Our visitor sites and care campuses are joined by paths with kerbs and stairs, where ordinary powered chairs have to stop. We need a wheel-legged passenger chair robot: a seat for one person that rolls on driven wheels and steps with its legs.

1. 100 machines a year. Parts and assembly should cost no more than 30,000 euros each.
2. Rider up to 100 kg. The empty machine should weigh no more than 100 kg, so that four people can lift it into a van.
3. With a rider aboard and the seat level, it goes up and down our stairs: 175 mm rise, 280 mm tread.
4. At least 5.5 km/h on the flat. It drives up and down 8° ramps, also with a full battery, and parks on them.
5. At most 770 mm wide for our doors and 1,400 mm long for our lifts. It turns round within a 1.6 m circle.
6. Three hours' use at an average draw of 450 W. It charges from our 48 V system chargers (54.6 V, 10 A).
7. Neither a power cut nor an emergency stop may let the seat drop. Rider and attendant each have a stop, and one wiring fault must not defeat it.
8. An attendant can push it without power.
9. The feet are supported whenever a rider is aboard. One foot support takes 1,000 N, the front ends of both armrests take 735 N each at once, and the backrest takes 500 N rearward.
10. The rider can get on from either side.
11. It works outdoors in showers, with no loose cable loops to catch on things.
12. Puncture-proof wheelchair tyres, size 50-203 (300 mm across, 50 mm wide), from our stock.

**Design reasoning**

**How many legs, and how long**

Two balancing legs would be lighter, but a power cut would tip the rider over. Four legs stand by themselves, so I take four. The wheels are fixed in direction, and the chair steers by the speed difference between its sides. Steered wheels would need at least two more axes, and on a 630 mm wheelbase the chair can already turn on the spot.

When one wheel lifts, the other three form a triangle, and its long edge runs under the middle of the chair. The body has to move sideways before the wheel can leave the ground, so each hip needs a roll axis as well as pitch. With the seat raised 120 mm the hips stand 610 mm above the floor, and 7° of roll moves the body about 70 mm. That makes four axes to a leg: roll, pitch, knee and wheel.

On the stairs the front wheels can stand two treads above the rear ones, 350 mm higher, with the seat level. Two 250 mm links with a knee range of 30 to 150° reach from 129 to 483 mm. That spread of 354 mm leaves nothing for lifting a wheel. Two 325 mm links reach from 168 to 628 mm, a spread of 460 mm before the body gets in the way. I choose 325 mm for both.

**One drive, sixteen times**

I expect about 115 kg for the machine: 41 for the body, 18 for each leg, 2 for the armrests. With the rider that is 215 kg, or 527 N on each wheel if they share it evenly. In the normal stance the front wheel stands 311 mm ahead of its knee. That gives 164 N·m, or about 146 after subtracting the weight of shank and wheel. A rear knee holds about 123. During a step a wheel may carry 1,000 N at a lever of 0.27 m, so 270 N·m for some seconds. Roll, leaning 7°, sees about 250.

A screw actuator at the knee is the alternative. On a 60 mm crank its lever falls to 30 mm at the ends of a 120° swing, so 270 N·m would take 9 kN, and the screw would fill the thigh. A rotary drive gives the same torque at every angle.

The motor gives 2.2 N·m rated. Through an 89:1 cycloidal set at 77% this becomes 150 N·m, which just covers the front knee. A 50:1 set would give 85 and fail. At the driver's 26 A the motor gives 5.7 N·m, about 390 at the joint; I rate it at 370. At 120°/s the motor turns at 1,780 rpm.

The same 89:1 would roll the chair at only 0.3 m/s. The wheel drives therefore take a 15:1 planetary set in the same case: 115 rpm on a 300 mm tyre is 6.5 km/h, with 29 N·m rated and 76 peak. An 8° ramp asks for 12.6 N·m a wheel, with 2% rolling drag.

This sharing is where the cost target decides. Four special drives would mean four small series; one module means 1,600 a year. Housing, head and bearing plate are turned, and each one's bearing seat is cut in one chucking with its stator seat, seal seat or pilot. At 1,600 a die-cast cap pays, and it also serves as the heat sink of the driver board. A crossed-roller bearing, 90 x 106 x 8 mm, carries each output.

**Keeping the rider up**

Every drive has a spring-applied brake on the rotor. In a joint, 3.5 N·m x 89 is 311 N·m before gear friction, more than a step needs. The springs are set on the bench so that the joint slips at 370 to 405 N·m, below the reducer's 420 peak, so the brake also protects the gears. In a wheel, 1.5 N·m x 15 / 0.15 m gives 150 N at the floor. Four wheels give 600 N, which holds the laden chair on 16°. A quarter turn of a knob on each wheel drive opens its brake for pushing.

The stop has two channels, each with its own contact in both buttons. Either channel drops the brakes' supply. I estimate that all the brakes hold within 0.06 s.

**Links, hips and cables**

The two roll drives at each end sit in a 14 mm end frame of 7075-T6, and two trussed rails join the frames. A hard pin in the frame ends the roll at 17° inward and 22° outward. A milled arm and ring carry the pitch drive at each corner of the body. Thigh and shank are milled from 7075-T6 with ribbed pockets. At 400 of each a year, milling needs no casting tool and cuts both bores of a link in one set-up. Turning on the spot bends the links sideways, first one way and then the other, so the loaded steps have a 4 mm root radius. I estimate 130 MPa of alternating stress there, still to be tested.

Three loose leads run down each leg through the 18 mm bores of the joints and under the covers, from driver board to driver board; only at the hip does a short clamped run lie in the open. In each joint 225 mm lie free to twist. Pitch turns 80° each way from plumb, which is about 356° per metre.

**Seat, feet and skin**

A 10 mm bent spine carries the backrest and a square cross tube for the armrests. With 735 N on both armrests the spine sees 1,470 N x 0.362 m = 532 N·m at the tube's bolts. Their two holes leave 156 x 10 mm, so that is about 205 MPa, the highest stress I find in the seat frame. The armrests flip up 90° for boarding.

The foot plates are 10 mm aluminium, bolted to the front wheel drives. Hanging them from the body would keep them level, but they would strike the stairs or need a linkage. Fixed to the shanks they tilt as the legs extend, so I set them 8° toe-up in the normal stance.

Thigh covers and wheel drums, 400 a year each, are injection moulded. Nose and tail, 100 each, are vacuum formed, because a mould for a shell 470 mm wide would not pay.

The side panels breathe through ten louvres each. Plain slots would let slanting rain in on the battery. The louvres' flaps are lanced from the sheet and bent 40° inward, so rain that falls at more than about 15° below level lands on them and runs out again. That leaves about 41 cm² a panel for air.

**Building and servicing it**

Each drive is built, run and shut on the bench; its cap stays on through the rest of the assembly. Roll drives go into the end frames, then come rails, side panels, electronics, belly and bay walls. Hips, legs and wheels follow, then battery, deck, nose, tail and seat. The battery comes out downwards on its tray, on leads long enough to follow it.

**Against the list**

1. Cost: not costed; parts and assembly must be priced against the 30,000 euros before release. The common drive, bought reducers and formed shells serve it.
2. Rider: with 100 kg aboard the front knee holds about 146 N·m of its rated 150, so that and the seat's strength are to be tested. Empty mass: missed, about 115 kg against 100. The bought parts of the sixteen drives alone weigh about 42 kg. No cheap change sheds 15 kg, so I ask the buyer: may seat and battery be lifted in separately? The seat with its frame and armrests weighs about 9 kg and the battery on its tray 8, which leaves about 98 before the linkage of point 9 is added; to be weighed. Both then need quick fasteners, and plugs in their cables.
3. Stairs: to be tested. The reach is there, but a leg stretched 380 mm ahead of its hip can take only about 970 N, so the gait brings the body forward first. Climbing is short-time duty, and the motors' thermistors end it. Before each flight the controller checks that the motors are cool enough to finish it. If one still runs hot on the way, it sets all four wheels down and the brakes hold the chair until the motor has cooled. With a rider the chair descends backwards.
4. Speed: met, 6.5 km/h. Ramps: met when parked. The wheel drives also manage 8° up and down, but with a rider the knees then work at or above their rated 150 N·m, so driving there is to be tested. On ramps the controller therefore sets the knees' brakes, which take the load off the motors; this rules out levelling on the move. Downhill at full speed on 8° about 450 W comes back before drive losses, and the braking resistor takes 450 W lasting.
5. Size: met in the normal stance, 692 mm wide and about 1,225 mm long. It sweeps about 1.4 m when turning about its middle.
6. Running time: 48 V x 30 Ah / 450 W = 3.2 h from a new battery drained fully; the margin is thin, so to be tested. The charge socket suits the chargers.
7. Stop and power cut: designed in; to be tested.
8. Pushing: four knobs open the brakes; the force it takes to push is to be tested.
9. Feet: met in the driving stance, missed with the seat raised. At 120 mm up the plates tip 10° toe-down and at 210 mm 24°, and at both heights the seat has risen too far above them for most feet to reach. The plates must hang from the body on a linkage that keeps them under the feet; its weight, stair clearance and strength under 1,000 N are to be worked out. Loads: with 1,000 N at its inner edge the foot plate sees 206 N·m over 121 x 10 mm, about 102 MPa. The spine sees 205 from the armrests, and about 87 beside its lower window from 500 N on the middle of the backrest. All three are to be tested.
10. Boarding: missed. Both armrests flip out of the way, but the seat is too high for many riders, about 680 mm, or 650 with the legs folded. For boarding the legs must kneel lower; how far is to be worked out, and then tested with riders.
11. Showers: to be tested. The drives are sealed, walls part the electronics from the hips, and the side panels' vents are louvres; the cooling through them is to be checked. Cables: met along thighs and shanks, missed at the hips and at the right armrest's pivot, where clamped leads and two sleeved cables lie in the open and can snag. They need covers that clear belly and bay walls as the hips roll, and that let the armrest flip; their shape is to be worked out.
12. Tyres: met, with a 203 mm bead seat.

**Next**

The model that follows doesn't have the foot plates' linkage, the lower kneel, the covers for the open cables, or the quick fasteners and plugs for seat and battery. All of them, the costing and the buyer's answer on the weight hold up its release.

design.py (build123d, millimetres) builds the pieces and their assembly, and ends with product, the parts list, where each made piece names the folder of its shop programs. Its other words: bodies: what moves as one, the first standing still; joins: how the copies of a body hold; joints: a tree, each at 0 in the pose drawn; stops: copies that meet at the end of a range; couples: gears, screws, belts and cables; rolls: how it runs on the floor; cables: drawn only; order: each copy with the way it comes from, and how far; show: about six seconds of the product at work; along: threaded on before the wire is fixed; seat: steadied by a rider; carries: the load of its use; yearly: how many are made in a year; spec: the ratings, loads, sizes and flows of such a product; drives: what moves each axis; tools: tool points with their payload; balances: it walks, flies, swims or balances; tolerances: datums, sizes and fits that matter, by piece. Part 1 of 5:

FILE: design.py
"""Wheel-legged passenger chair: four legs, each with hip roll, hip pitch, knee and a driven wheel."""

import math
from bisect import bisect
from functools import cache
from itertools import accumulate

from build123d import *


# ---------------------------------------------------------------- stance (forward is -y, the rider's left is +x)
TYRE_D, TYRE_W, TRACK = 300, 50, 642
AXLE_FRONT, AXLE_REAR = -300, 330
HIP_Z = 490
HIP_FRONT, HIP_REAR = -200, 300
THIGH_L = SHANK_L = 325
ROLL_X = 145  # roll axes from the middle
ROLL_SET = 92  # roll output face from the pitch axis
PITCH_X, KNEE_X, WHEEL_X = 240, 254, 295  # output faces
ROLL_IN, ROLL_OUT, PITCH_SWING, KNEE_SHUT, KNEE_OPEN = 17, 22, 80, 30, 150
JOINT_RATIO, WHEEL_RATIO = 89, 15
STAIR_RISE, STAIR_TREAD = 175, 280

# ---------------------------------------------------------------- screws and fits
PITCH = {3: 0.5, 4: 0.7, 5: 0.8, 6: 1.0, 8: 1.25}
TAP_DRILL = {3: 2.5, 4: 3.3, 5: 4.2, 6: 5.0, 8: 6.8}
CLEAR = {3: 3.4, 4: 4.5, 5: 5.5, 6: 6.6, 8: 9.0}
CAP_HEAD = {3: 5.5, 4: 7, 5: 8.5, 6: 10, 8: 13}  # ISO 4762
BUTTON_HEAD = {3: 5.7, 4: 7.6, 5: 9.5, 6: 10.5, 8: 14}  # ISO 7380
SUNK_HEAD = {4: 8.96, 6: 13.44, 8: 17.92}  # ISO 10642
COUNTERBORE = {6: 11, 8: 14}
KEY = {3: 2.5, 4: 3, 5: 4, 6: 5, 8: 6}
FIT, REGISTER_FIT = 0.03, 0.08  # off every spigot; off the large ones by which a module sits in its link
PRESS = 0.02  # in the seat of the rotor's front bearing, and half of it on the rear journal
BOND = 0.02  # off the front journal, for retaining compound
LEAD = 0.5  # lead-in chamfer
DOWEL_D, DOWEL_CLEAR = 6, 6.1  # beside a pilot, a dowel only clocks
DRAFT, BOSS_DRAFT = 0.6, 1  # degrees, in mouldings
DIE_DRAFT, CORE_DRAFT, PIN_DRAFT = 1.5, 3.5, 8  # degrees, in the die casting: skirt, dents, holes
SHELL_DRAFT = 0.05  # slope of sculpted flanks
PANEL_HOLE = 22.3  # IEC 60947-5-1 panel hole

# ---------------------------------------------------------------- drive module: z runs from the output face to the cap
DRIVE_D, SPIGOT_D, MOTOR_D = 140, 116, 112
REAR_SPIGOT_D = 117  # by which a wheel drive sits in the shank; larger than the cap, so that the drive goes in shut
MOUNT_R, MOUNT_N = 64, 8  # M6 circle of the case
TIE_ANGLES = (90, 270)  # M4 screws that keep the module together
OUTPUT_R, OUTPUT_N, PILOT_D, PILOT_H = 37, 6, 40, 3  # M8 circle and pilot of the output
FLANGE_D, FLANGE_SCREW_R = 94, 27
FLANGE_POCKET_R, FLANGE_POCKET_D, FLANGE_POCKET_DEPTH = 33, 20, 4.5
GAP, SEAT_T = 2, 10  # between the two links; the plate that carries the case
HEAD_Z = GAP + SEAT_T
SEAL_D, SEAL_Z, SEAL_W = 102, 2.5, 4
MAIN_BORE, MAIN_D, MAIN_Z, MAIN_W = 90, 106, 7, 8  # crossed-roller bearing CRBS 908 V: one-piece rings, full complement
SHIM = 0.3  # beside each of its rings; picked in steps of 0.02, so that the ring is clamped by 0.01 to 0.03
RING_Z, COLLAR_Z, WEB_Z, SHOULDER_Z, BACK_Z = 17, 34, 36, 37.5, 43
WAIST_D, WAIST = 102, (47, 62)  # of the housing, between its register and its tapped end
GEAR_D, ECCENTRIC_D, CARRIER_Z = 100, 44, 19
BALL_BORE, BALL_D, BALL_W, REAR_BALL_Z = 30, 42, 7, 66  # ball bearing 6806
STATOR_D, STATOR_Z, STACK, WINDING_H, AIR_GAP_D, ROTOR_BORE = 98, 49, 16, 5, 63, 33
HOUSING_END, PLATE_Z = 72, 76
SHAFT_BORE, SHAFT_END, BRAKE_HUB_D, SHAFT_FLAT, ENCODER_SEAT_D = 23, 94, 28, 13, 26
SHAFT_NOSE_D, SHAFT_NOSE_Z, GEAR_SEAL_W = 25, 11, 5  # a seal on the nose keeps the grease out of the hollow shaft
TUBE_D, CABLE_BORE = 20, 18
GUIDE_BORE, GUIDE_D, GUIDE_L, TUBE_STEP_Z = 22, 24, 10, 50  # a plain bush in the rotor shaft guides the tube right behind its ring
CORES, CORE_PITCH = (3.6, 3.6, 2.8), 4.5  # minus, plus and signal lead of a leg lie loose, side by side
BRAKE_D, BRAKE_END, BRAKE_HUB_END, BRAKE_SCREW_R, BRAKE_SEAT_Z = 82, 89.5, 91, 36, 83
BRAKE_ANGLES = (0, 120, 240)
RELEASE_ANGLE, RELEASE_D, RELEASE_TURN, RELEASE_HOLE, KNOB_Z, KNOB_H = 200, 5, 90, 9, 118.5, 11  # hand release of a wheel's brake
POST_R, POST_ANGLES, POST_TAP, POST_STUD = 52, (30, 150, 270), 7.5, 8
LEAD_R, LEAD_SLOT = 45, (15, 6.4)  # the motor's plugs pass the bearing plate here, a quarter turn from their sockets
THERMISTOR_AT = (-30, 38)  # its socket under the board
ENCODER_Z, BOARD_Z, BOARD_T, BOARD_D = 98.7, 100, 1.6, 110
RING_SEAT_Z, RING_SHIM = 95, 0.5  # each encoder ring lies on a shoulder and a shim, picked by depth gauge from the posts for 0.4 +-0.05 to its sensor
MOTOR_TRACK_R, OUTPUT_TRACK_R = 24.25, 13.5  # where the two angle sensors read their rings
LOOP, LOOP_Z, CLIP_AT = [(5, 11, 65), (17.5, 19, 0), (31.5, 5, -90), (25, -24, -128), (0, -34.5, 180)], 111, (-17, -34.5)  # slack of the leads over the board: x, y, heading
ONWARD_AT, SIGNAL_AT, XT60_PITCH = (-42, -3), (-27, -3), 7.2  # mouths of their sockets
FET_Y, FET_H, HEAT_PAD = 32, 1, (59, 6, 1)  # the bridge gives its heat to the cap
O_RING_BORE, O_RING_CORD, O_RING_GROOVE = 110, 1.5, 2
CAP_D, CAP_BORE, CAP_END, CAP_WALL, SCALLOP = 115.6, 112.3, 115, 1.5, 7.6
PORT, PORT_Z, PORT_X, PLUG_END, CAP_SKIRT_Z = (30, 11), 95, 52, 76, 69
PLUG_EAR_W, PLUG_EAR_X, PLUG_SCREW_Z = 8, 59.5, 107.5  # a screw through its ear holds the plug in the cap
DRUM_D, DRUM_END, DRUM_WALL, DRUM_OPENING = 138, 117.5, 2.2, 92
DRUM_POST = 10  # stand-offs that shut a wheel drive's cap, and later carry the drum

# ---------------------------------------------------------------- hip
HIP_ARM_T, HIP_ARM_R, HIP_HALF = 18, 47, 62
HIP_HORN = (23, 16, 36)  # at each corner of the arm's end, for a second row of screws
HIP_ARM_L = PITCH_X - HEAD_Z - ROLL_X
EYE_R = 72
OUTPUT_GRIP = 9  # metal under the head of an output screw
HIP_JOINT = ROLL_SET - HIP_ARM_T / 2
HIP_SCREWS = [(side * y, z) for side in (-1, 1) for y, z in ((18, 9.5), (52, 9.5), (54, 28.5))]  # across the arm, and from its seat
HIP_DOWELS, HIP_TAP, HIP_DOWEL_DEPTH = (-35, 35), 16.5, 13
ROLL_PIN_D, ROLL_PIN_L, ROLL_PIN_R, ROLL_GROOVE_W, ROLL_GROOVE_DEPTH = 8, 16, 66, 8.4, 4.5  # the roll's stop pin stands in the end frame, captive between drive head and arm
CLAMP_W, CLAMP_T, CLAMP_SCREW_X, LOOM_CLAMP_Y = 10, 12, 19, 32  # clamps of the leads, on the arm and at the battery

# ---------------------------------------------------------------- thigh: x from hip to knee, z outward
THIGH_T, CRANK = 18, KNEE_X - PITCH_X
THIGH_HIP_R, THIGH_KNEE_R, HUB_R, THIGH_NECK = 74, 54, 52, 60
CRANK_FROM, CRANK_TO, THIGH_FLOOR, RIB, POCKET_R = 66, 86, 2.5, 4, 5.5
THIGH_RIB, HIP_SPOKE, KNEE_HUB_FROM, KNEE_HUB_T = 5, 14, 302, 10
THIGH_BAYS = (CRANK_TO, 182, 274)
THIGH_WALLS = dict(zip(THIGH_BAYS, (10, 6, 6)))  # the side walls widen towards the crank
ROOT_R, CRANK_LEDGE = 4, 5  # at the foot of the loaded steps of thigh and shank; between crank and hip pockets
THIGH_PLUG, THIGH_PLUG_Z = (34, 28, 10), 26  # the leads from hip and knee meet on the middle rib
HIP_COVER_SCREWS = [(0, -62), (0, 62)]
THIGH_COVER_SCREWS = [(x, y) for x, half in ((79, 56), (281, 44)) for y in (-half, half)]
COVER_WALL, COVER_SEAT, BOSS_D, BOSS_BORE = 2.2, 2.5, 11.6, 8.2
BOSS_ROOT_R, BOSS_MOUTH_R = 1.2, 2.9  # where a screw's well meets the wall, inside and outside
THIGH_SKIN = [(-88, -88, 88, -20, 27, 6, 0), (10, -88, 88, -20, 29, 6, 0), (42, -87, 87, -20, 38, 6, 0), (68, -85, 85, -20, 41, 6, 0), (105, -82, 82, -20, 41, 6, 0),
              (215, -73, 73, -20, 41, 6, 0), (315, -66, 66, -20, 41, 6, 0), (391, -66, 66, -20, 41, 6, 0)]
THIGH_RIM = [(15, 2), (100, 15)]  # the cover's rim steps out over the shank
THIGH_ENDS = dict(start=(88, "z"), end=(66, "z"))

# ---------------------------------------------------------------- shank: x from knee to wheel, z inward
SHANK_T, SHANK_HALF, SHANK_BLEND, SHANK_FLOOR = 20, 45, 40, 3
SHANK_BEAM, BEAM_HALF, BEAM_R, BEAM_WALL = (78, SHANK_L - 78), SHANK_HALF - 3, 6, 5.5
FORK_FLARE, FORK_TIP, FORK_GAP, FORK_D = 20, 40, 72, DRIVE_D + 2  # the beam forks round the knee's drive, so that four screws share its bending
SHANK_COVER_SCREWS = [(92, -16), (SHANK_L - 92, 16)]  # beside the cable
SHANK_COVER_H = (102, 76)  # at the knee, at the wheel

# ---------------------------------------------------------------- wheel and foot plate
BEAD_D, RIM_LIP_D, RIM_W, RIM_LIP, RIM_BORE = 203, 215, 40, 3, 197  # ISO 5775 bead seat 203
RIM_Z = WHEEL_X - TRACK / 2  # middle of the tyre, in the module's z
SPOKE_HOLE_D, SPOKE_HOLE_R, SPOKES, RIM_WEB = 44, 73, 8, 6
LIP_D, LIP_Z, BARB, FINGERS = 39, -6.5, 0.4, 6  # the hub cap snaps behind a lip in the rim
FOOT_T, FOOT_BEND_R, FOOT_Z = 10, 18, 90  # top of the plate above the axle
FOOT_TILT = 8  # toes up, so that the feet stay on as the shank steepens
FOOT_FROM, FOOT_HEEL, FOOT_STEP, FOOT_EAR, FOOT_TO = 44, 78, 120, 165, 275  # ahead of the axle
FOOT_HEEL_X, FOOT_TOE_X, FOOT_TIP_X = 185, 195, 82
FOOT_SLOT, FOOT_SLOT_PITCH, FOOT_SLOTS = (92, 18), 28, 5  # for grip

# ---------------------------------------------------------------- frame and body
SHEET, SKIN_T = 2, 1.5  # belly, tray and brackets; deck and side panels
BODY_HALF, BODY_H, BODY_TOP_R, BODY_BOTTOM_R = 222, 228, 48, 62
DECK_Z, BELLY_Z = HIP_Z + BODY_H / 2 - SHEET + SKIN_T, HIP_Z - BODY_H / 2
DECK_HALF, BELLY_HALF, SEAM = 165, 150, 0.6
DECK_SEAM, SEAL_LAP = 1.6, 6  # a foam seal fills each seam of the deck, and laps under it
MIDDLE_Y = (HIP_FRONT + HIP_REAR) / 2
BODY_END = (HIP_REAR - HIP_FRONT) / 2 + 92  # from the middle to the rim of nose and tail
FRAME_T, FRAME_TOP = 14, BODY_H / 2 - SHEET
FRAME_Y = (HIP_REAR - HIP_FRONT) / 2 - ROLL_SET - GAP  # outer face from the middle
RAIL_T, RAIL_X, RAIL_LET_IN = 10, 66, 2
RAIL_HALF = FRAME_Y - FRAME_T + RAIL_LET_IN
RAIL_END_SCREWS, RAIL_EDGE_SCREWS, RAIL_TAP = (-92, -34, 34, 92), (-120, -40, 40, 120), 16
SEAT_BOLT_X, SEAT_BOLT_TAP, SKIN_SCREW_X, PANEL_SCREW_Z, SKIN_TAP = 118, 18, 140, 42, 10
HARNESS_HOLE, HARNESS_AT = 22, (92, 88)
FRAME_WINDOW, FRAME_WINDOW_Y, FRAME_RIB, FRAME_FLOOR = (102, 88), -56, 6, 4
BATTERY_LEAD_D, BATTERY_LEAD_X, BATTERY_CLAMP_Y = 6, 10, -2
POWER_BOARD, POWER_BOARD_Z, POWER_POST = (140, 110), 45, 8
POWER_HOLES = [(x, y) for x in (-45, 45) for y in (-48, 48)]
POWER_SOCKETS = {"plus": (-5.5, -36), "minus": (5.5, -36), "to contactor": (-21.5, -36), "from contactor": (-32.5, -36), "coil": (-62, -34), "stop": (-62, -16), "charge": (-35, -48),
                 "converter": (26, -36), "rider": (44, -36), "resistor": (58, -20), "computer": (0, 40), "watchdog": (18, 48), "thermal switch": (30, 48), "interlock": (-62, -48),
                 "front left": (57, 8), "front right": (-57, 8), "rear left": (57, 30), "rear right": (-57, 30)}
SIGNAL_SOCKET_UP = 9  # above a leg's power socket
FUSE_PEG_X, FUSE_PEG_D = 36.4, 2.4  # of a leg's fuse holder
PLUG_H, COMPUTER = 10, (130, 110, 48)
UNIT_TAP = 10  # depth of the threads in the underside of a bought unit
BATTERY, BATTERY_SCREWS = (114, 244, 150), [(x, y) for x in (-40, 40) for y in (-100, 100)]
BATTERY_PLUG, BATTERY_SOCKET, BATTERY_PLUG_Y = (28, 30, 18), (22, 11, 10), 95  # on the pack's top
FUSE, FUSE_FOOT, FUSE_AT, FUSE_HOLES = (30, 60, 28), (30, 88, 4), (-10, 22), [(0, -37), (0, 37)]  # on the pack's top, next to the plug
CONTACTOR_AT, CHOPPER_AT, COMPUTER_AT, POD_AT = (-45, -175), (0, 224), (0, 302), (0, -243)
CHOPPER, RESISTOR, RESISTOR_BASE, RESISTOR_POST, FIN_T, FINS = (70, 30, 20), (150, 176, 38), 6, 12, 1.5, 16
RESISTOR_AT, RESISTOR_LEAD_AT, SWITCH_LEAD_AT = (0, 284), (-55, 226), (55, 226)  # under the belly, in the air of travel
DRAIN_D, DRAIN_X, DRAINS_Y = 5, 104, (-275, -125, 50, 225, 375)
STOP_AT, CHARGE_AT, KEY_AT, DECK_CABLES, GROMMET_HOLE = (0, 345), (-65, 345), (65, 345), [(-105, 300), (-105, 318)], 12
LIDAR_AT, LIDAR_HOLES = (0, -150), [(x, y) for x in (-18, 18) for y in (-24, 24)]  # behind the pod, where it sees the treads
POD, POD_SCREW_X, PLUG_X = (124, 60, 26), 43, -16
POD_DRAINS, PLUG_LEAD_X = [(14, -13), (14, 13)], 8
LEDGE_X, LEDGE_L = 78, 22
WALL_T, WALL_X, WALL_WEB, WALL_LEAN, WALL_EDGE, WALL_BEND_R = 1, 91, 45, 25, 144, 2  # between each hip and the electrics; it leans out round the rolling hip
WALL_GAP, WALL_TONGUE, WALL_SCREW_X, WALL_SCREW_Z, CLINCH_HOLE = 2, 62, 136, (24, 164), 5.4
ACCESS_D, ACCESS_X = 8, PITCH_X - PLUG_SCREW_Z  # a key reaches the pitch plug's screw through belly and wall
LOUVRE, LOUVRES = (10, 95), [(y, z) for y in (-32, -16, 0, 16, 32) for z in (-52.5, 52.5)]  # openings in a side panel, up and along the body
FLAP_L, FLAP_LEAN, FLAP_BEND_R, FLAP_RELIEF = 8, 40, 2, 1.5  # lanced from each opening and bent inward, clear of the legs

# ---------------------------------------------------------------- nose and tail: y up from the hip axes, z outward
NOSE_HALF, NOSE_WALL, CHEEK = 235, 3, 14
NOSE_DEPTH = 51  # leaves the rider's calves room
NOSE_BOTTOM_R, NOSE_TOP_R, SCOOP = 80, 42, (115, 190)
BAND_HALF, BAND_R, BAND_W, BAND_T, BAND_Y = 186, 73, 10, 5, 7
LED_STRIP, LED_CHANNEL, LED_LEAD_HOLE = (5, 2), (6, 2.2), 3.5  # the strip lies in the band's back, in front of the window's mirror
WINDOW_T, WINDOW_LAP, WINDOW_H, WINDOW_FLAT_R = 2, 6, 19, 40
SENSOR_PORT, CAMERA_Y, PANE_LAP = (260, 26), 28, 4
CAMERA, CAMERA_EYES, CAMERA_POSTS, HOOD_T = (90, 25, 25), (-28, 0, 28), (25, 10), 2  # posts in nose and tail
SENSOR_SCREW_X, NOSE_CABLE_AT = 22.5, (-60, -55)
TAIL_HALF, TAIL_WINDOW, TAIL_WINDOW_Y = 180, (200, 90), 26  # narrow, so that the rear thighs roll past it

# ---------------------------------------------------------------- seat
BASE_T, BASE_BEND_R, BASE_SKIRT = 2, 2, 17
SEAT_RAIL, SEAT_RAIL_Y = (20, 16), (-200, 212)
SEAT_Z = DECK_Z + SEAT_RAIL[1] + BASE_T
BASE_HALF, BASE_FROM, BASE_TO = 164, -225, 212
PAN_SCREWS = [(x, y) for x in (-SEAT_BOLT_X, SEAT_BOLT_X) for y in (-160, 130)]
PAN_DEPTH, PAN_WALL = 23.5, 3.1
FOAM_CORE, FOAM_CORE_PITCH = (22, 19, 27), 52  # radii and depth of the holes that soften cushion and pad from behind
PAN_RIM, PAN_FLOOR = (208, -280, 228, 122, 70), (170, -246, 211, 90, 45)  # half width, front, rear, corner radii
CUSHION = [  # rings from the underside round to the middle of the seat: half width, front, rear, corner radii, flare, z at front and rear
    (162, -238, 205, 85, 42, 0, 3, 3), (190, -264, 218, 108, 58, 0, 11, 11), (206, -279, 226, 120, 68, 0, 25, 26), (238, -284, 244, 135, 62, 0.22, 36, 96),
    (235, -274, 243, 130, 56, 0.24, 53, 148), (216, -246, 222, 116, 50, 0.25, 60, 166), (198, -222, 196, 104, 48, 0.25, 60, 147), (182, -196, 166, 92, 48, 0.22, 59, 74),
    (156, -165, 130, 80, 48, 0.14, 57, 57), (100, -110, 70, 60, 45, 0, 56, 56)]
SPINE_T, SPINE_HALF, SPINE_BEND_R, RECLINE = 10, 87, 40, 10
SPINE_FROM, SPINE_Y, SPINE_L, SPINE_HEAD_R = 72, 228, 414, 25  # toe, corner, length up the back, its upper corners
BACK_UP, BACK_H, BACK_HALF, BACK_SHELL_D, BACK_PAD_D = 343, 314, 203, 26, 30  # middle of the backrest up the spine
BACK_SCREWS = [(x, y) for x in (-65, 65) for y in (-90, 55)]
BACK_SEAM, BACK_SEAM_Z = (16, 19), 21  # the seam round the pad: from its edge, and its floor
CROSS, CROSS_WALL, CROSS_HALF, CROSS_UP, CROSS_BOLTS = 40, 3, 262, 66, (-62, 62)
NUT_BAR = (150, 33, 10)  # inside the cross tube
HUB_D, HUB_T, HUB_PLUG, HUB_SCREWS, PIVOT_D, BUSH_D = 80, 28, 50, (15, 37), 25, 28
ARM_T, ARM_FLIP, STOP_R, STOP_D, STOP_DEPTH = 12, 90, 27, 10, 18
ARM_UP, ARM_BAR, ARM_TIP, ARM_REACH, ARM_SCREWS = 134, 27, 10, 395, (200, 270)  # top of the arm above its pivot, and ahead of it
REST_FROM, REST_TILT, REST_FLOOR, REST_GAP, REST_WALL, REST_FRONT_SCREW = 84, 3, 28, 1.5, 2.5, 330
REST_SKIN = [(0, -38, 38, -22, 22, 3, 0), (60, -40, 40, -29, 22, 3, 0), (200, -44, 44, -32, 21, 3, 0), (310, -46, 46, -37, 20, 3, 0), (378, -46, 46, -37, 20, 3, 0)]
REST_ENDS = dict(start=(36, "dome"), end=(44, "dome"))
JOYSTICK_X, REST_CABLES = 270, [(50, 18), (60, 24)]
BUTTON_X, BUTTON_Y, BUTTON_Z, BUTTON_WELL, BUTTON_D = (235, 290), 38, -15.5, 26, 16  # the rider's stop and on-off, in the right armrest's inner flank


# ================================================================ shapes that several pieces use
def polar(r, angles):
    return [(r * math.cos(math.radians(a)), r * math.sin(math.radians(a))) for a in angles]


MOUNT_HOLES = polar(MOUNT_R, [(k + 0.5) * 360 / MOUNT_N for k in range(MOUNT_N)])
TIE_HOLES = polar(MOUNT_R, TIE_ANGLES)
OUTPUT_HOLES = polar(OUTPUT_R, [(k + 0.5) * 360 / OUTPUT_N for k in range(OUTPUT_N)])
FLANGE_HOLES = polar(FLANGE_SCREW_R, (120, 240))
FLANGE_POCKETS = polar(FLANGE_POCKET_R, (60, 180, 300))
POST_HOLES = polar(POST_R, POST_ANGLES)
BRAKE_HOLES = polar(BRAKE_SCREW_R, BRAKE_ANGLES)
RELEASE_AT = polar(BRAKE_SCREW_R, [RELEASE_ANGLE])
SPOKE_HOLES = polar(SPOKE_HOLE_R, range(0, 360, 360 // SPOKES))


def contour(outside, inside):
    """Half section of a turned piece as (radius, z), from rows of (diameter, z) or (diameter, z, chamfer)."""
    rows = [*outside, *reversed(inside)]
    corners = [Vector(d / 2, z) for d, z, *_ in rows]
    points = []
    for k, row in enumerate(rows):
        here, beside = corners[k], (corners[k - 1], corners[(k + 1) % len(rows)])
        points += [here + (other - here).normalized() * row[2] for other in beside] if len(row) > 2 else [here]
    return [(p.X, p.Y) for p in points]


def half_section(outside, inside):
    return Face(Wire.make_polygon([(r, 0, z) for r, z in contour(outside, inside)]))


def annulus(outside, bore, z0, z1, edge=0.0):
    broken = (edge,) if edge else ()
    return half_section([(outside, z0, *broken), (outside, z1, *broken)], [(bore, z0, *broken), (bore, z1, *broken)] if bore else [(0, z0), (0, z1)])


def drilled_depth(d, thread):
    return thread + 3 * PITCH[d]


def tapped(d, thread):
    """Blind threaded holes at the present locations."""
    CounterBoreHole(TAP_DRILL[d] / 2, d / 2, thread, drilled_depth(d, thread))


def sunk(d):
    """Countersunk clearance holes at the present locations."""
    CounterSinkHole(CLEAR[d] / 2, SUNK_HEAD[d] / 2, counter_sink_angle=90)


def drafted(d, height, draft=DRAFT):
    """What a diameter has shrunk to over a height."""
    return d - 2 * height * math.tan(math.radians(draft))


def widening(d, height, mode=Mode.ADD, draft=BOSS_DRAFT):
    """Bosses or cored holes that grow upward from the present locations."""
    Cone(d / 2, drafted(d, -height, draft) / 2, height, align=(Align.CENTER, Align.CENTER, Align.MIN), mode=mode)


def on(points, z):
    return Locations(*[(x, y, z) for x, y in points])


def under(points, z):
    return Locations(*[Location((x, y, z), (180, 0, 0)) for x, y in points])


def facing(origin, way):
    return Location(Plane(origin, z_dir=way))


def rounded_polygon(points, radius):
    face = Face(Wire.make_polygon(points))
    face = face if face.normal_at().Z > 0 else -face
    return face.fillet_2d(radius, face.vertices())


def truss(bays, half, rib, radius):
    """Triangular pockets between crossed ribs. half(x): the room on each side of the middle."""
    pockets = []
    for x0, x1 in zip(bays, bays[1:]):
        corners = [Vector(x0, -half(x0)), Vector(x1, -half(x1)), Vector(x1, half(x1)), Vector(x0, half(x0))]
        middle = Vector(x0 + (x1 - x0) * half(x0) / (half(x0) + half(x1)), 0)
        pockets += [shrunk([a, b, middle], rib / 2, radius) for a, b in zip(corners, corners[1:] + corners[:1])]
    return pockets


def shrunk(corners, by, radius):
    """A triangle drawn in by half a rib, with round corners."""
    a, b, c = corners
    sides = [(b - c).length, (c - a).length, (a - b).length]
    centre = (a * sides[0] + b * sides[1] + c * sides[2]) / sum(sides)
    inradius = (b - a).cross(c - a).length / sum(sides)
    return rounded_polygon([centre + (p - centre) * (1 - by / inradius) for p in corners], radius)


def loop(half, y0, y1, r0, r1, count=64):
    """Evenly spaced points round a rectangle with round corners, from the middle of its y0 side."""
    corners = [(half - r0, y0 + r0, r0), (half - r1, y1 - r1, r1), (r1 - half, y1 - r1, r1), (r0 - half, y0 + r0, r0)]
    fine = [Vector(0, y0), *(Vector(x + u, y + v) for k, (x, y, r) in enumerate(corners) for u, v in polar(r, range(90 * k - 90, 90 * k + 1, 3))), Vector(0, y0)]
    run = [0, *accumulate((b - a).length for a, b in zip(fine, fine[1:]))]
    spots = [(bisect(run, s := run[-1] * k / count) - 1, s) for k in range(count)]
    return [fine[i] + (fine[i + 1] - fine[i]) * ((s - run[i]) / (run[i + 1] - run[i])) for i, s in spots]


def smooth_face(points):
    return Face(Wire([Edge.make_spline(points, periodic=True, parameters=list(range(len(points) + 1)))]))


def dome(rim, flat, depth, wall=0.0, draft=6):
    """Sections of a shell that curves from its rim at z = 0 to a flat at z = depth; with wall, of the room inside it."""
    angles = [math.radians(draft + (86 - draft) * k / 11) for k in range(12)]
    rise, draw = math.sin(angles[-1]) - math.sin(angles[0]), math.cos(angles[0]) - math.cos(angles[-1])
    inset = sum((a - b).length for a, b in zip(rim, flat)) / len(rim)
    faces = []
    for angle in angles:
        points = [a + (b - a) * ((math.cos(angles[0]) - math.cos(angle)) / draw) for a, b in zip(rim, flat)]
        slope = math.atan2(inset / draw * math.sin(angle), depth / rise * math.cos(angle))
        z = depth * (math.sin(angle) - math.sin(angles[0])) / rise - wall * (math.sin(slope) if angle < angles[-1] else 1)
        inward = [Vector(0, 0, 1).cross(points[(k + 1) % len(points)] - points[k - 1]).normalized() for k in range(len(points))]
        faces.append(smooth_face([p + n * wall * math.cos(slope) + Vector(0, 0, z) for p, n in zip(points, inward)]))
    return faces


def half_oval(x, y0, y1, z0, z1, n, mid, side):
    """Half of a full oval across x, above (side 1) or below its widest line at mid."""
    y, half, high = (y0 + y1) / 2, (y1 - y0) / 2, (z1 if side > 0 else z0) - mid
    turns = [k * math.pi / 400 for k in range(401)]
    unit = [(math.copysign(abs(math.cos(t)) ** (2 / n), math.cos(t)), abs(math.sin(t)) ** (2 / n) if 0 < k < 400 else 0) for k, t in enumerate(turns)]
    fine = [Vector(x, y + u * (half - SHELL_DRAFT * v * abs(high)), mid + high * v) for u, v in unit]
    run = [0, *accumulate((b - a).length for a, b in zip(fine, fine[1:]))]
    spots = [(bisect(run, s := run[-1] * k / 16) - 1, s) for k in range(1, 16)]
    points = [fine[0], *(fine[i] + (fine[i + 1] - fine[i]) * ((s - run[i]) / (run[i + 1] - run[i])) for i, s in spots), fine[-1]]
    ways = [Vector(0, -SHELL_DRAFT, way * side) * (run[-1] / 16) for way in (1, -1)]
    return Face(Wire([Edge.make_spline(points, ways, parameters=list(range(17)), scale=False), Edge.make_line((x, y0, mid), (x, y1, mid))]))


def closed_end(row, depth, how):
    """Rows that close an end over depth, as a "dome" or as a barrel about "z"."""
    x, y0, y1, z0, z1, n, mid = row
    steps = [(f, f if how == "dome" else 1 - (1 - f) ** 4 * 1.3) for f in (0.12, 0.2, 0.3, 0.4, 0.5, 0.6, 0.7, 0.8, 0.87, 0.93, 0.97, 0.99, 1)]
    return [(x + depth * (1 - math.sqrt(1 - f * f)), y0 * f, y1 * f, mid + (z0 - mid) * g, mid + (z1 - mid) * g, n, mid) for f, g in steps]


def evened(rows, count=36):
    """Rows at even steps, on curves that pass through the given ones and never overshoot them."""
    steps = [math.hypot(b[0] - a[0], max(abs(v - u) for u, v in zip(a[1:5], b[1:5]))) for a, b in zip(rows, rows[1:])]
    rates = [[(v - u) / h for u, v in zip(a, b)] for a, b, h in zip(rows, rows[1:], steps)]
    slopes = [rates[0], *([2 * p * q / (p + q) if p * q > 0 else 0 for p, q in zip(a, b)] for a, b in zip(rates, rates[1:])), rates[-1]]
    out = []
    for i in range(count):
        s, k = i * sum(steps) / (count - 1), 0
        while k < len(steps) - 1 and s > steps[k]:
            s, k = s - steps[k], k + 1
        t, h = s / steps[k], steps[k]
        out.append([(1 + 2 * t) * (1 - t) ** 2 * a + t * (1 - t) ** 2 * h * p + t * t * (3 - 2 * t) * b + t * t * (t - 1) * h * q for a, b, p, q in zip(rows[k], rows[k + 1], slopes[k], slopes[k + 1])])
    return out


def half_shell(rows, side, start, end, wall=0.0):
    """Sections of a half shell along x through rows (x, y0, y1, z0, z1, fullness, widest line); with wall, of the room inside it."""
    rows = [(x, y0 + wall, y1 - wall, z0 + wall, z1 - wall, n, mid - side * bool(wall)) for x, y0, y1, z0, z1, n, mid in rows]
    first = closed_end((rows[0][0] + wall, *rows[0][1:]), start[0] - wall, start[1])
    last = closed_end((rows[-1][0] - wall, *rows[-1][1:]), wall - end[0], end[1])
    return [half_oval(*row, side) for row in evened(first + rows[1:-1] + last[::-1])]


def stance(hip_y, wheel_y, rise=0):
    """The thigh's angle behind plumb, and the angle between thigh and shank."""
    ahead, drop = hip_y - wheel_y, HIP_Z + rise - TYRE_D / 2
    half = math.degrees(math.asin(math.hypot(ahead, drop) / 2 / THIGH_L))
    return 90 - half - math.degrees(math.atan2(ahead, drop)), 2 * half


# ================================================================ drive module, made pieces
BALL_Z = SHOULDER_Z
HEAD_OUTSIDE = [(SPIGOT_D - REGISTER_FIT, SEAL_Z - 1, LEAD), (SPIGOT_D - REGISTER_FIT, HEAD_Z), (DRIVE_D, HEAD_Z, LEAD), (DRIVE_D, RING_Z, LEAD)]
HEAD_INSIDE = [(FLANGE_D + 3, SEAL_Z - 1), (FLANGE_D + 3, SEAL_Z), (SEAL_D, SEAL_Z), (SEAL_D, MAIN_Z - SHIM, 0.3), (MAIN_D, MAIN_Z - SHIM), (MAIN_D, RING_Z, LEAD)]


@cache
def make_drive_head():
    with BuildPart() as part:
        revolve(half_section(HEAD_OUTSIDE, HEAD_INSIDE), Axis.Z)
        with on(MOUNT_HOLES, RING_Z):
            Hole(CLEAR[6] / 2)
        with under(TIE_HOLES, HEAD_Z):
            sunk(4)
    return part.part


FLANGE_OUTSIDE = [(PILOT_D - FIT, -PILOT_H, LEAD), (PILOT_D - FIT, 0), (FLANGE_D, 0, 1), (FLANGE_D, MAIN_Z, 0.3), (PILOT_D - FIT, MAIN_Z), (PILOT_D - FIT, MAIN_Z + PILOT_H, LEAD)]
FLANGE_INSIDE = [(CABLE_BORE, -PILOT_H, 1), (CABLE_BORE, 0), (TUBE_D, 0), (TUBE_D, MAIN_Z + PILOT_H, LEAD)]


@cache
def make_output_flange():
    with BuildPart() as part:
        revolve(half_section(FLANGE_OUTSIDE, FLANGE_INSIDE), Axis.Z)
        with on(OUTPUT_HOLES, MAIN_Z):
            Hole(CLEAR[8] / 2)
        with on([(OUTPUT_R, 0)], MAIN_Z):
            Hole(DOWEL_CLEAR / 2)
        with under(FLANGE_HOLES, 0):
            sunk(4)
        with under(FLANGE_POCKETS, 0):
            Hole(FLANGE_POCKET_D / 2, FLANGE_POCKET_DEPTH)
    return part.part


WEB_END = STATOR_Z - WINDING_H - 1.5
WEB_RECESS, WEB_RECESS_DEPTH = (STATOR_D - 5, BALL_D + 8), 3
HOUSING_OUTSIDE = [(MOTOR_D - FIT, COLLAR_Z, LEAD), (MOTOR_D - FIT, SHOULDER_Z), (DRIVE_D, SHOULDER_Z, LEAD), (DRIVE_D, BACK_Z, LEAD),
                   (REAR_SPIGOT_D - REGISTER_FIT, BACK_Z), (REAR_SPIGOT_D - REGISTER_FIT, WAIST[0], LEAD), (MOTOR_D - REGISTER_FIT, WAIST[0]), (MOTOR_D - REGISTER_FIT, HOUSING_END, LEAD)]
HOUSING_INSIDE = [(MOTOR_D - 5, COLLAR_Z), (MOTOR_D - 5, WEB_Z), (BALL_D - 3, WEB_Z), (BALL_D - 3, BALL_Z), (BALL_D - PRESS, BALL_Z), (BALL_D - PRESS, WEB_END, LEAD),
                  (STATOR_D - 3, WEB_END), (STATOR_D - 3, STATOR_Z), (STATOR_D, STATOR_Z), (STATOR_D, HOUSING_END, 0.3)]


@cache
def make_motor_housing():
    with BuildPart() as part:
        revolve(half_section(HOUSING_OUTSIDE, HOUSING_INSIDE), Axis.Z)
        revolve(annulus(*WEB_RECESS, WEB_END - WEB_RECESS_DEPTH, WEB_END), Axis.Z, mode=Mode.SUBTRACT)
        revolve(annulus(MOTOR_D + 2, WAIST_D, *WAIST), Axis.Z, mode=Mode.SUBTRACT)
        with on(MOUNT_HOLES, BACK_Z):
            Hole(CLEAR[6] / 2)
        with on(TIE_HOLES, BACK_Z):
            Hole(4 / 2)
        with on(POST_HOLES, HOUSING_END):
            tapped(3, POST_TAP)
    return part.part


GROOVE_Z, PILOT_END = (HOUSING_END + PLATE_Z - O_RING_GROOVE) / 2, HOUSING_END - 1.5
PLATE_OUTSIDE = [(BALL_D + 8, REAR_BALL_Z + 1, LEAD), (BALL_D + 8, PILOT_END), (STATOR_D - FIT, PILOT_END, 0.3), (STATOR_D - FIT, HOUSING_END), (MOTOR_D - 0.2, HOUSING_END), (MOTOR_D - 0.2, PLATE_Z, 0.3)]
FLOATING_D, WAVE_Z, WAVE_H, WAVE_BORE = BALL_D + 0.01, REAR_BALL_Z + BALL_W, 1, 35  # the rear bearing slides in its seat, against a wave washer
PLATE_INSIDE = [(FLOATING_D, REAR_BALL_Z + 1, LEAD), (FLOATING_D, WAVE_Z + WAVE_H), (WAVE_BORE, WAVE_Z + WAVE_H), (WAVE_BORE, PLATE_Z)]
PLATE_POCKET_DEPTH = 3.5


def plate_pockets():
    with BuildSketch() as sketch:
        for middle in (60, 300):
            SlotArc(Edge.make_circle(BRAKE_SCREW_R, Plane.XY, middle - 36, middle + 36), 20)
    return sketch.sketch


def lead_slot(grown=0.0):
    with BuildSketch() as sketch:
        with Locations((-LEAD_R, 0)):
            SlotOverall(*(size + 2 * grown for size in LEAD_SLOT), rotation=90)
    return sketch.sketch


@cache
def make_bearing_plate():
    with BuildPart() as part:
        revolve(half_section(PLATE_OUTSIDE, PLATE_INSIDE), Axis.Z)
        revolve(annulus(MOTOR_D + 2, O_RING_BORE, GROOVE_Z, GROOVE_Z + O_RING_GROOVE), Axis.Z, mode=Mode.SUBTRACT)
        with on(POST_HOLES, PLATE_Z):
            Hole(CLEAR[3] / 2)
        with on(BRAKE_HOLES, PLATE_Z):
            Hole(3 / 2)
        extrude(Pos(0, 0, PLATE_Z) * plate_pockets(), PLATE_POCKET_DEPTH, dir=(0, 0, -1), mode=Mode.SUBTRACT)
        extrude(lead_slot(), PLATE_Z, mode=Mode.SUBTRACT)
    return part.part


SHAFT_Z, BRAKE_HUB_Z, JOURNAL_D = CARRIER_Z + 1, PLATE_Z + 1, BALL_BORE + PRESS / 2
FRONT_JOURNAL_D = BALL_BORE - BOND  # so long that the bearing guides it before the magnets enter the stator
SHAFT_OUTSIDE = [(SHAFT_NOSE_D, SHAFT_NOSE_Z, LEAD), (SHAFT_NOSE_D, SHAFT_Z), (FRONT_JOURNAL_D, SHAFT_Z, LEAD), (FRONT_JOURNAL_D, BALL_Z + BALL_W), (ROTOR_BORE, BALL_Z + BALL_W), (ROTOR_BORE, STATOR_Z - 3),
                 (ROTOR_BORE + 4, STATOR_Z - 3, LEAD), (ROTOR_BORE + 4, STATOR_Z, 0.3), (ROTOR_BORE - FIT, STATOR_Z), (ROTOR_BORE - FIT, REAR_BALL_Z, 0.3), (JOURNAL_D, REAR_BALL_Z), (JOURNAL_D, BRAKE_HUB_Z, 0.3),
                 (BRAKE_HUB_D - FIT, BRAKE_HUB_Z), (BRAKE_HUB_D - FIT, BRAKE_HUB_END, 0.3), (ENCODER_SEAT_D - FIT, BRAKE_HUB_END), (ENCODER_SEAT_D - FIT, SHAFT_END, 0.3)]
SHAFT_INSIDE = [(SHAFT_BORE, SHAFT_NOSE_Z), (SHAFT_BORE, SHAFT_END - GUIDE_L), (GUIDE_D, SHAFT_END - GUIDE_L), (GUIDE_D, SHAFT_END, 0.3)]
SHAFT_FLATS = [(SHAFT_Z, WEB_Z), (BRAKE_HUB_Z, BRAKE_HUB_END)]  # for the eccentric and the brake's hub


@cache
def make_rotor_shaft():
    with BuildPart() as part:
        revolve(half_section(SHAFT_OUTSIDE, SHAFT_INSIDE), Axis.Z)
        for z0, z1 in SHAFT_FLATS:
            with Locations((SHAFT_FLAT, 0, z0)):
                Box(5, BALL_BORE, z1 - z0, align=(Align.MIN, Align.CENTER, Align.MIN), mode=Mode.SUBTRACT)
    return part.part


TUBE_JOURNAL_D = GUIDE_BORE - 0.06
TUBE_OUTSIDE = [(TUBE_D - FIT, 0, 0.3), (TUBE_D - FIT, TUBE_STEP_Z - 2), (TUBE_JOURNAL_D, TUBE_STEP_Z), (TUBE_JOURNAL_D, RING_SEAT_Z, 0.3), (TUBE_D - FIT, RING_SEAT_Z), (TUBE_D - FIT, ENCODER_Z - 0.2, 0.3)]
TUBE_INSIDE = [(CABLE_BORE, 0), (CABLE_BORE, ENCODER_Z - 0.2)]


@cache
def make_cable_tube():
    with BuildPart() as part:
        revolve(half_section(TUBE_OUTSIDE, TUBE_INSIDE), Axis.Z)
    return part.part


@cache
def make_driver_board():
    with BuildPart() as part:
        Cylinder(BOARD_D / 2, BOARD_T, align=(Align.CENTER, Align.CENTER, Align.MIN))
        Hole(CABLE_BORE / 2)
        with on([*POST_HOLES, CLIP_AT], BOARD_T):
            Hole(3.2 / 2)
        with on(RELEASE_AT, BOARD_T):
            Hole(CLEAR[6] / 2)
    return part.part


BOARD_TOP = BOARD_Z + BOARD_T
CAP_SEAT_Z, CEILING_Z, PAD_Z = BOARD_TOP + 2.4, CAP_END - CAP_WALL, BOARD_TOP + FET_H


def cup(d, skirt_z, top, edge_r, draft=DRAFT):
    with BuildPart() as part:
        with Locations((0, 0, skirt_z)):
            Cone(d / 2, drafted(d, top - skirt_z, draft) / 2, top - skirt_z, align=(Align.CENTER, Align.CENTER, Align.MIN))
        fillet(part.edges().sort_by(Axis.Z)[-1], edge_r)
    return part.part


def cap_outside():
    return cup(CAP_D, CAP_SKIRT_Z, CAP_END, 2 + CAP_WALL, DIE_DRAFT)


def port(reach, ear=False):
    """The way for the cable's plug, from the inside of the cap outward; with ear, for its ear too."""
    with BuildPart() as part:
        with BuildSketch(Plane.YZ.offset(PORT_X)):
            with Locations((0, PORT_Z)):
                RectangleRounded(*PORT, 2)
                if ear:
                    RectangleRounded(PLUG_EAR_W + 2, PLUG_SCREW_Z - PORT_Z + PLUG_EAR_W / 2 + 0.5, 2, align=(Align.CENTER, Align.MIN))
        extrude(amount=reach, taper=-DIE_DRAFT)
    return part.part


def cap_dents(wall):
    """Three scallops for the screws and a trough that reaches down to the bridge; with wall, as they stand inside the cap."""
    with BuildPart() as part:
        with BuildSketch(Plane.XY.offset(BOARD_TOP if wall else CAP_SEAT_Z)):
            with PolarLocations(POST_R + 5, len(POST_ANGLES), POST_ANGLES[0]):
                SlotCenterToCenter(10, SCALLOP + 2 * wall)
        with BuildSketch(Plane.XY.offset(PAD_Z + HEAT_PAD[2] + CAP_WALL - wall)):
            with Locations((0, FET_Y)):
                RectangleRounded(HEAT_PAD[0] + 2 * wall, HEAT_PAD[1] + 2 * wall, 1.5 + wall)
        extrude(amount=CAP_END - BOARD_TOP, taper=-CORE_DRAFT)
        fillet([edge for dent in part.solids() for edge in dent.edges().group_by(Axis.Z)[0]], 0.8)
    return part.part


def cap_holes():
    """What the die's pins form."""
    with BuildPart() as part:
        with on(POST_HOLES, BOARD_TOP):
            widening(CLEAR[3], CAP_SEAT_Z - BOARD_TOP, draft=PIN_DRAFT)
        with on(RELEASE_AT, CEILING_Z):
            widening(drafted(RELEASE_HOLE, CAP_WALL, PIN_DRAFT), CAP_WALL, draft=PIN_DRAFT)
    return part.part


def plug_screw_pad():
    """Thickens the cap's wall above the board, for the thread of the plug's screw."""
    with BuildPart() as part:
        with BuildSketch(Plane.XY.offset(PLUG_SCREW_Z - PLUG_EAR_W / 2)):
            with Locations((PORT_X, 0)):
                RectangleRounded(10, PLUG_EAR_W - 1, 1.5, align=(Align.MIN, Align.CENTER))
        extrude(amount=CAP_END - BOARD_TOP, taper=-CORE_DRAFT)
        fillet(part.edges().group_by(Axis.Z)[0], 0.8)
    return part.part


@cache
def cap_room():
    with BuildPart() as room:
        add(cup(CAP_BORE, HOUSING_END, CEILING_Z, 2, DIE_DRAFT))
        revolve(half_section([(CAP_BORE + 0.9, CAP_SKIRT_Z), (CAP_BORE, HOUSING_END)], [(0, CAP_SKIRT_Z), (0, HOUSING_END)]), Axis.Z)
        add(cap_dents(CAP_WALL), mode=Mode.SUBTRACT)
        fillet(room.edges(Select.NEW), 0.6)
        add(plug_screw_pad(), mode=Mode.SUBTRACT)
        fillet(room.edges(Select.NEW), 0.6)
    return room.part


@cache
def cap_casting():
    with BuildPart() as part:
        add(cap_outside())
        for cut in (cap_room(), cap_dents(0), cap_holes(), port(20)):
            add(cut, mode=Mode.SUBTRACT)
    return part.part


@cache
def make_drive_cap():
    with BuildPart() as part:
        add(cap_casting())
        with Locations(facing((PLUG_EAR_X, 0, PLUG_SCREW_Z), (1, 0, 0))):
            Hole(3 / 2, 10)
    return part.part


DRUM_Z, DRUM_SEAT_Z, DRUM_EDGE_R = BACK_Z + SEAT_T + 0.5, CAP_SEAT_Z + DRUM_POST, 12


@cache
def make_wheel_drum():
    """Stands on three stand-offs in the scallops of a cap, and leaves the cap's end in the open air."""
    with BuildPart() as room:
        add(cup(DRUM_D - 2 * DRUM_WALL, DRUM_Z, DRUM_END - DRUM_WALL, DRUM_EDGE_R - DRUM_WALL, BOSS_DRAFT))
        with on(POST_HOLES, DRUM_SEAT_Z):
            widening(7, DRUM_END - DRUM_SEAT_Z, Mode.SUBTRACT, CORE_DRAFT)
        fillet(room.edges(Select.NEW), BOSS_ROOT_R)
    with BuildPart() as part:
        add(cup(DRUM_D, DRUM_Z, DRUM_END, DRUM_EDGE_R, BOSS_DRAFT))
        add(room.part, mode=Mode.SUBTRACT)
        with on(POST_HOLES, DRUM_SEAT_Z):
            widening(CLEAR[3], DRUM_END - DRUM_SEAT_Z, Mode.SUBTRACT, DRAFT)
        with Locations((0, 0, DRUM_END - DRUM_WALL)):
            widening(DRUM_OPENING, DRUM_WALL, Mode.SUBTRACT)
        add(port(20, ear=True), mode=Mode.SUBTRACT)
    return part.part


# ================================================================ drive module, bought pieces
def ring(outside, bore, z0, z1, edge=0.0):
    with BuildPart() as part:
        revolve(annulus(outside, bore, z0, z1, edge), Axis.Z)
    return part.part


def flatted_bore(d, z0, z1):
    """Cuts the bore that goes on a flat of the rotor shaft."""
    face = Face(Wire.make_circle(d / 2, Plane.XY.offset(z0))).split(Plane.YZ.offset(SHAFT_FLAT + FIT), Keep.BOTTOM)
    extrude(face, z1 - z0, dir=(0, 0, 1), mode=Mode.SUBTRACT)


def make_main_inner_ring():
    return ring((MAIN_BORE + MAIN_D) / 2 - 0.1, MAIN_BORE, 0, MAIN_W, 0.3)


def make_main_outer_ring():
    return ring(MAIN_D, (MAIN_BORE + MAIN_D) / 2, 0, MAIN_W, 0.3)


def raceway(play):
    return [(BALL_BORE + 3.8 + play, 2), (BALL_BORE + 2.2 + play, 2), (BALL_BORE + 2.2 + play, BALL_W - 2), (BALL_BORE + 3.8 + play, BALL_W - 2)]


def make_ball_inner_ring():
    return turned((BALL_BORE + 3.8, 0, 0.3), *raceway(0), (BALL_BORE + 3.8, BALL_W, 0.3), bore=BALL_BORE)


def make_ball_outer_ring():
    with BuildPart() as part:
        revolve(half_section([(BALL_D, 0, 0.3), (BALL_D, BALL_W, 0.3)], [(BALL_BORE + 3.9, 0), *raceway(0.1), (BALL_BORE + 3.9, BALL_W)]), Axis.Z)
    return part.part


def lip_seal(shaft, outside, z, width):
    with BuildPart() as part:
        lip = [(shaft + 2, z), (shaft, z + width - 2), (shaft, z + width - 1), (shaft + 2, z + width)]
        revolve(half_section([(outside, z, 0.3), (outside, z + width, 0.3)], lip), Axis.Z)
    return part.part

def make_gear_ring():
    with BuildPart() as part:
        outside = [(MAIN_D - FIT, MAIN_Z + MAIN_W, 0.3), (MAIN_D - FIT, RING_Z), (DRIVE_D, RING_Z, LEAD), (DRIVE_D, SHOULDER_Z, LEAD)]
        register = [(MOTOR_D - 6, WEB_Z - 0.3), (MOTOR_D - 6, COLLAR_Z - 0.5), (MOTOR_D, COLLAR_Z - 0.5), (MOTOR_D, SHOULDER_Z, 0.3)]
        revolve(half_section(outside, [(GEAR_D + 0.4, MAIN_Z + MAIN_W), (GEAR_D + 0.4, WEB_Z - 0.3), *register]), Axis.Z)
        with on(MOUNT_HOLES, SHOULDER_Z):
            Hole(CLEAR[6] / 2)
        with on(TIE_HOLES, SHOULDER_Z):
            Hole(CLEAR[4] / 2)
    return part.part


DISC_T, PIN_D = 7.2, 9
DISC_LEVELS = (SHAFT_Z, SHAFT_Z + DISC_T + 0.4)
CYCLOID_PINS = polar(OUTPUT_R, range(0, 360, 60))
PLANETS = polar((GEAR_D + ECCENTRIC_D) / 4, range(0, 360, 120))


def carrier(pins, planets=False):
    with BuildPart() as part:
        outside = [(MAIN_BORE, MAIN_Z, 0.3), (MAIN_BORE, MAIN_Z + MAIN_W + SHIM), (MAIN_BORE + 6, MAIN_Z + MAIN_W + SHIM), (MAIN_BORE + 6, CARRIER_Z)]
        revolve(half_section(outside, [(PILOT_D, MAIN_Z, 0.3), (PILOT_D, CARRIER_Z)]), Axis.Z)
        with on(OUTPUT_HOLES, CARRIER_Z):
            Hole(8 / 2)
        with on(FLANGE_HOLES, CARRIER_Z):
            Hole(4 / 2)
        with on([(OUTPUT_R, 0)], MAIN_Z):
            Hole(DOWEL_D / 2, 7)
        with on(pins, CARRIER_Z):
            Cylinder(PIN_D / 2, DISC_LEVELS[1] + DISC_T - CARRIER_Z, align=(Align.CENTER, Align.CENTER, Align.MIN))
        for z in DISC_LEVELS if planets else ():
            with on(pins, z):
                Cylinder((GEAR_D - ECCENTRIC_D) / 4 - 0.1, DISC_T, align=(Align.CENTER, Align.CENTER, Align.MIN))
    return part.part


def make_cycloid_carrier():
    return carrier(CYCLOID_PINS)


def make_planet_carrier():
    return carrier(PLANETS, planets=True)


def make_cycloid_disc():
    with BuildPart() as part:
        revolve(annulus(GEAR_D, ECCENTRIC_D + 0.1, 0, DISC_T), Axis.Z)
        with on(CYCLOID_PINS, DISC_T):
            Hole(PIN_D / 2)
    return part.part


def make_gear_input():
    with BuildPart() as part:
        revolve(annulus(ECCENTRIC_D, 0, SHAFT_Z, WEB_Z - 0.8), Axis.Z)
        revolve(annulus(BALL_BORE + 3, BALL_BORE, WEB_Z - 0.8, BALL_Z), Axis.Z)
        flatted_bore(BALL_BORE, SHAFT_Z, WEB_Z - 0.8)
        chamfer(part.faces().sort_by(Axis.Z)[-1].inner_wires()[0].edges(), 0.3)
    return part.part


def make_stator():
    with BuildPart() as part:
        revolve(annulus(STATOR_D - FIT, AIR_GAP_D + 1, STATOR_Z, STATOR_Z + STACK, 0.3), Axis.Z)
        revolve(annulus(STATOR_D - 6, AIR_GAP_D + 4, STATOR_Z - WINDING_H, STATOR_Z + STACK + WINDING_H - 1, 2), Axis.Z)
    return part.part


def make_rotor():
    return ring(AIR_GAP_D, ROTOR_BORE, STATOR_Z, STATOR_Z + STACK, 0.3)


def make_brake():
    with BuildPart() as part:
        slot = [(40, PLATE_Z), (40, PLATE_Z + 1.9), (64, PLATE_Z + 1.9), (64, PLATE_Z + 4.1), (40, PLATE_Z + 4.1), (40, BRAKE_END)]
        revolve(half_section([(BRAKE_D, PLATE_Z), (BRAKE_D, BRAKE_END, LEAD)], slot), Axis.Z)
        with on(BRAKE_HOLES, BRAKE_END):
            CounterBoreHole(CLEAR[3] / 2, 3.2, BRAKE_END - BRAKE_SEAT_Z)
    return part.part


def make_wheel_brake():
    with BuildPart() as part:
        add(make_brake())
        with on(RELEASE_AT, BRAKE_END):
            Hole((RELEASE_D + 0.1) / 2, BRAKE_END - BRAKE_SEAT_Z)
    return part.part


def make_release_spindle():
    """A quarter turn lifts the brake's armature by a cam, which rests past its centre."""
    with BuildPart() as part:
        revolve(annulus(RELEASE_D, 0, BRAKE_SEAT_Z, KNOB_Z + KNOB_H - 2), Axis.Z)
        with Locations((RELEASE_D / 2 - 1, 0, KNOB_Z)):
            Box(2, RELEASE_D, KNOB_H, align=(Align.MIN, Align.CENTER, Align.MIN), mode=Mode.SUBTRACT)
        chamfer(part.edges().group_by(Axis.Z)[-1], 0.3)
    return part.part


def make_release_knob():
    with BuildPart() as part:
        with BuildSketch(Plane.XY.offset(KNOB_Z)):
            Circle(6)
            SlotOverall(30, 5, rotation=90)
        extrude(amount=KNOB_H)
        add(make_release_spindle(), mode=Mode.SUBTRACT)
    return part.part


def make_brake_disc():
    with BuildPart() as part:
        revolve(annulus(38, 0, BRAKE_HUB_Z, BRAKE_HUB_END), Axis.Z)
        revolve(annulus(63, 0, PLATE_Z + 2, PLATE_Z + 4), Axis.Z)
        flatted_bore(BRAKE_HUB_D, BRAKE_HUB_Z, BRAKE_HUB_END)
        chamfer(part.faces().sort_by(Axis.Z)[0].inner_wires()[0].edges(), 0.3)
    return part.part


def make_motor_encoder():
    with BuildPart() as part:
        seat = BRAKE_HUB_END + RING_SHIM
        outside = [(38, seat), (38, seat + 0.5), (56, seat + 0.5), (56, ENCODER_Z)]
        revolve(half_section(outside, [(ENCODER_SEAT_D, seat, 0.3), (ENCODER_SEAT_D, SHAFT_END), (41, SHAFT_END), (41, ENCODER_Z)]), Axis.Z)
    return part.part


def make_output_encoder():
    return ring(34.5, TUBE_D, RING_SEAT_Z + RING_SHIM, ENCODER_Z)


def core_holes(place):
    """Cuts the ways of a leg's three leads along z of a place, in a row along its y."""
    for k, d in enumerate(CORES, -1):
        with Locations(place * Pos(0, k * CORE_PITCH)):
            Hole(d / 2)


ALONG_X = Rot(0, 90, 0)


def make_cable_plug():
    with BuildPart() as part:
        with BuildSketch(Plane.YZ.offset(PORT_X)):
            with Locations((0, (PORT_Z + PLUG_SCREW_Z) / 2)):
                SlotCenterToCenter(PLUG_SCREW_Z - PORT_Z, PLUG_EAR_W, rotation=90)
            with Locations((0, PLUG_SCREW_Z)):
                Circle(CLEAR[3] / 2, mode=Mode.SUBTRACT)
        extrude(amount=PLUG_EAR_X - PORT_X)
        add(cap_outside(), mode=Mode.SUBTRACT)
        add(port(PLUG_END - PORT_X))
        add(cap_room(), mode=Mode.SUBTRACT)
        core_holes(Pos(PLUG_END, 0, PORT_Z) * ALONG_X)
    return part.part


def make_axis_bush():
    with BuildPart() as part:
        add(cable_bush(CABLE_BORE + 0.08, 4, 0))
        add(turned((CABLE_BORE - 2, 4), (CABLE_BORE - 2, 5), (CABLE_BORE + 1.6, 5), (CABLE_BORE + 1.6, 6), (CABLE_BORE - 2, 8)))  # a rib that the tube squeezes
        core_holes(Location())
    return part.part


def make_lead_clip():
    with BuildPart() as part:
        add(turned((2.6, BOARD_Z - 2), (3.9, BOARD_Z - 0.1), (3.1, BOARD_Z - 0.1), (3.1, BOARD_TOP), (4.6, BOARD_TOP), (4.6, LOOP_Z - 2.5)))
        with Locations((0, 0, BOARD_TOP)):
            Box(1.2, 5, 9, mode=Mode.SUBTRACT)  # lets the barb spring together
        with Locations((0, 0, LOOP_Z - 0.5)):
            Box(5, 15, 5.4)
        core_holes(Pos(0, 0, LOOP_Z) * ALONG_X)
    return part.part


def lead_clamp(leads):
    """A split block that two screws draw shut on leads (x, diameter), which run along y."""
    with BuildPart() as part:
        with BuildSketch():
            SlotCenterToCenter(2 * CLAMP_SCREW_X, CLAMP_W)
            with Locations(*both(CLAMP_SCREW_X, 0)):
                Circle(CLEAR[4] / 2, mode=Mode.SUBTRACT)
        extrude(amount=CLAMP_T)
        for x, d in leads:
            with Locations(facing((x, 0, CLAMP_T / 2), (0, 1, 0))):
                Hole(d / 2)
    return part.part


def make_o_ring():
    with BuildPart() as part:
        Torus((O_RING_BORE + O_RING_CORD) / 2, O_RING_CORD / 2)
    return part.part


def post(length, stud):
    with BuildPart() as part:
        with BuildSketch():
            RegularPolygon(5 / 2, 6, major_radius=False)
        extrude(amount=length)
        Cylinder(3 / 2, stud, align=(Align.CENTER, Align.CENTER, Align.MAX))
        with Locations((0, 0, length)):
            Hole(3 / 2, min(length - 1, 9))
    return part.part


# ================================================================ standard parts
def socket(d, top, scale=1.0):
    with BuildSketch(Plane.XY.offset(top)) as sketch:
        RegularPolygon(KEY[d] * scale / 2, 6, major_radius=False)
    return sketch.sketch


@cache
def cap_screw(d, length):
    with BuildPart() as part:
        revolve(half_section([(d, -length), (d, 0), (CAP_HEAD[d], 0), (CAP_HEAD[d], d)], [(0, -length), (0, d)]), Axis.Z)
        extrude(socket(d, d), -0.55 * d, mode=Mode.SUBTRACT)
    return part.part


@cache
def button_screw(d, length):
    with BuildPart() as part:
        head = [(BUTTON_HEAD[d], 0), (BUTTON_HEAD[d], 0.1 * d), (0.82 * BUTTON_HEAD[d], 0.33 * d), (0.5 * BUTTON_HEAD[d], 0.55 * d)]
        revolve(half_section([(d, -length), (d, 0), *head], [(0, -length), (0, 0.55 * d)]), Axis.Z)
        extrude(socket(d, 0.55 * d, 0.8), -0.35 * d, mode=Mode.SUBTRACT)
    return part.part
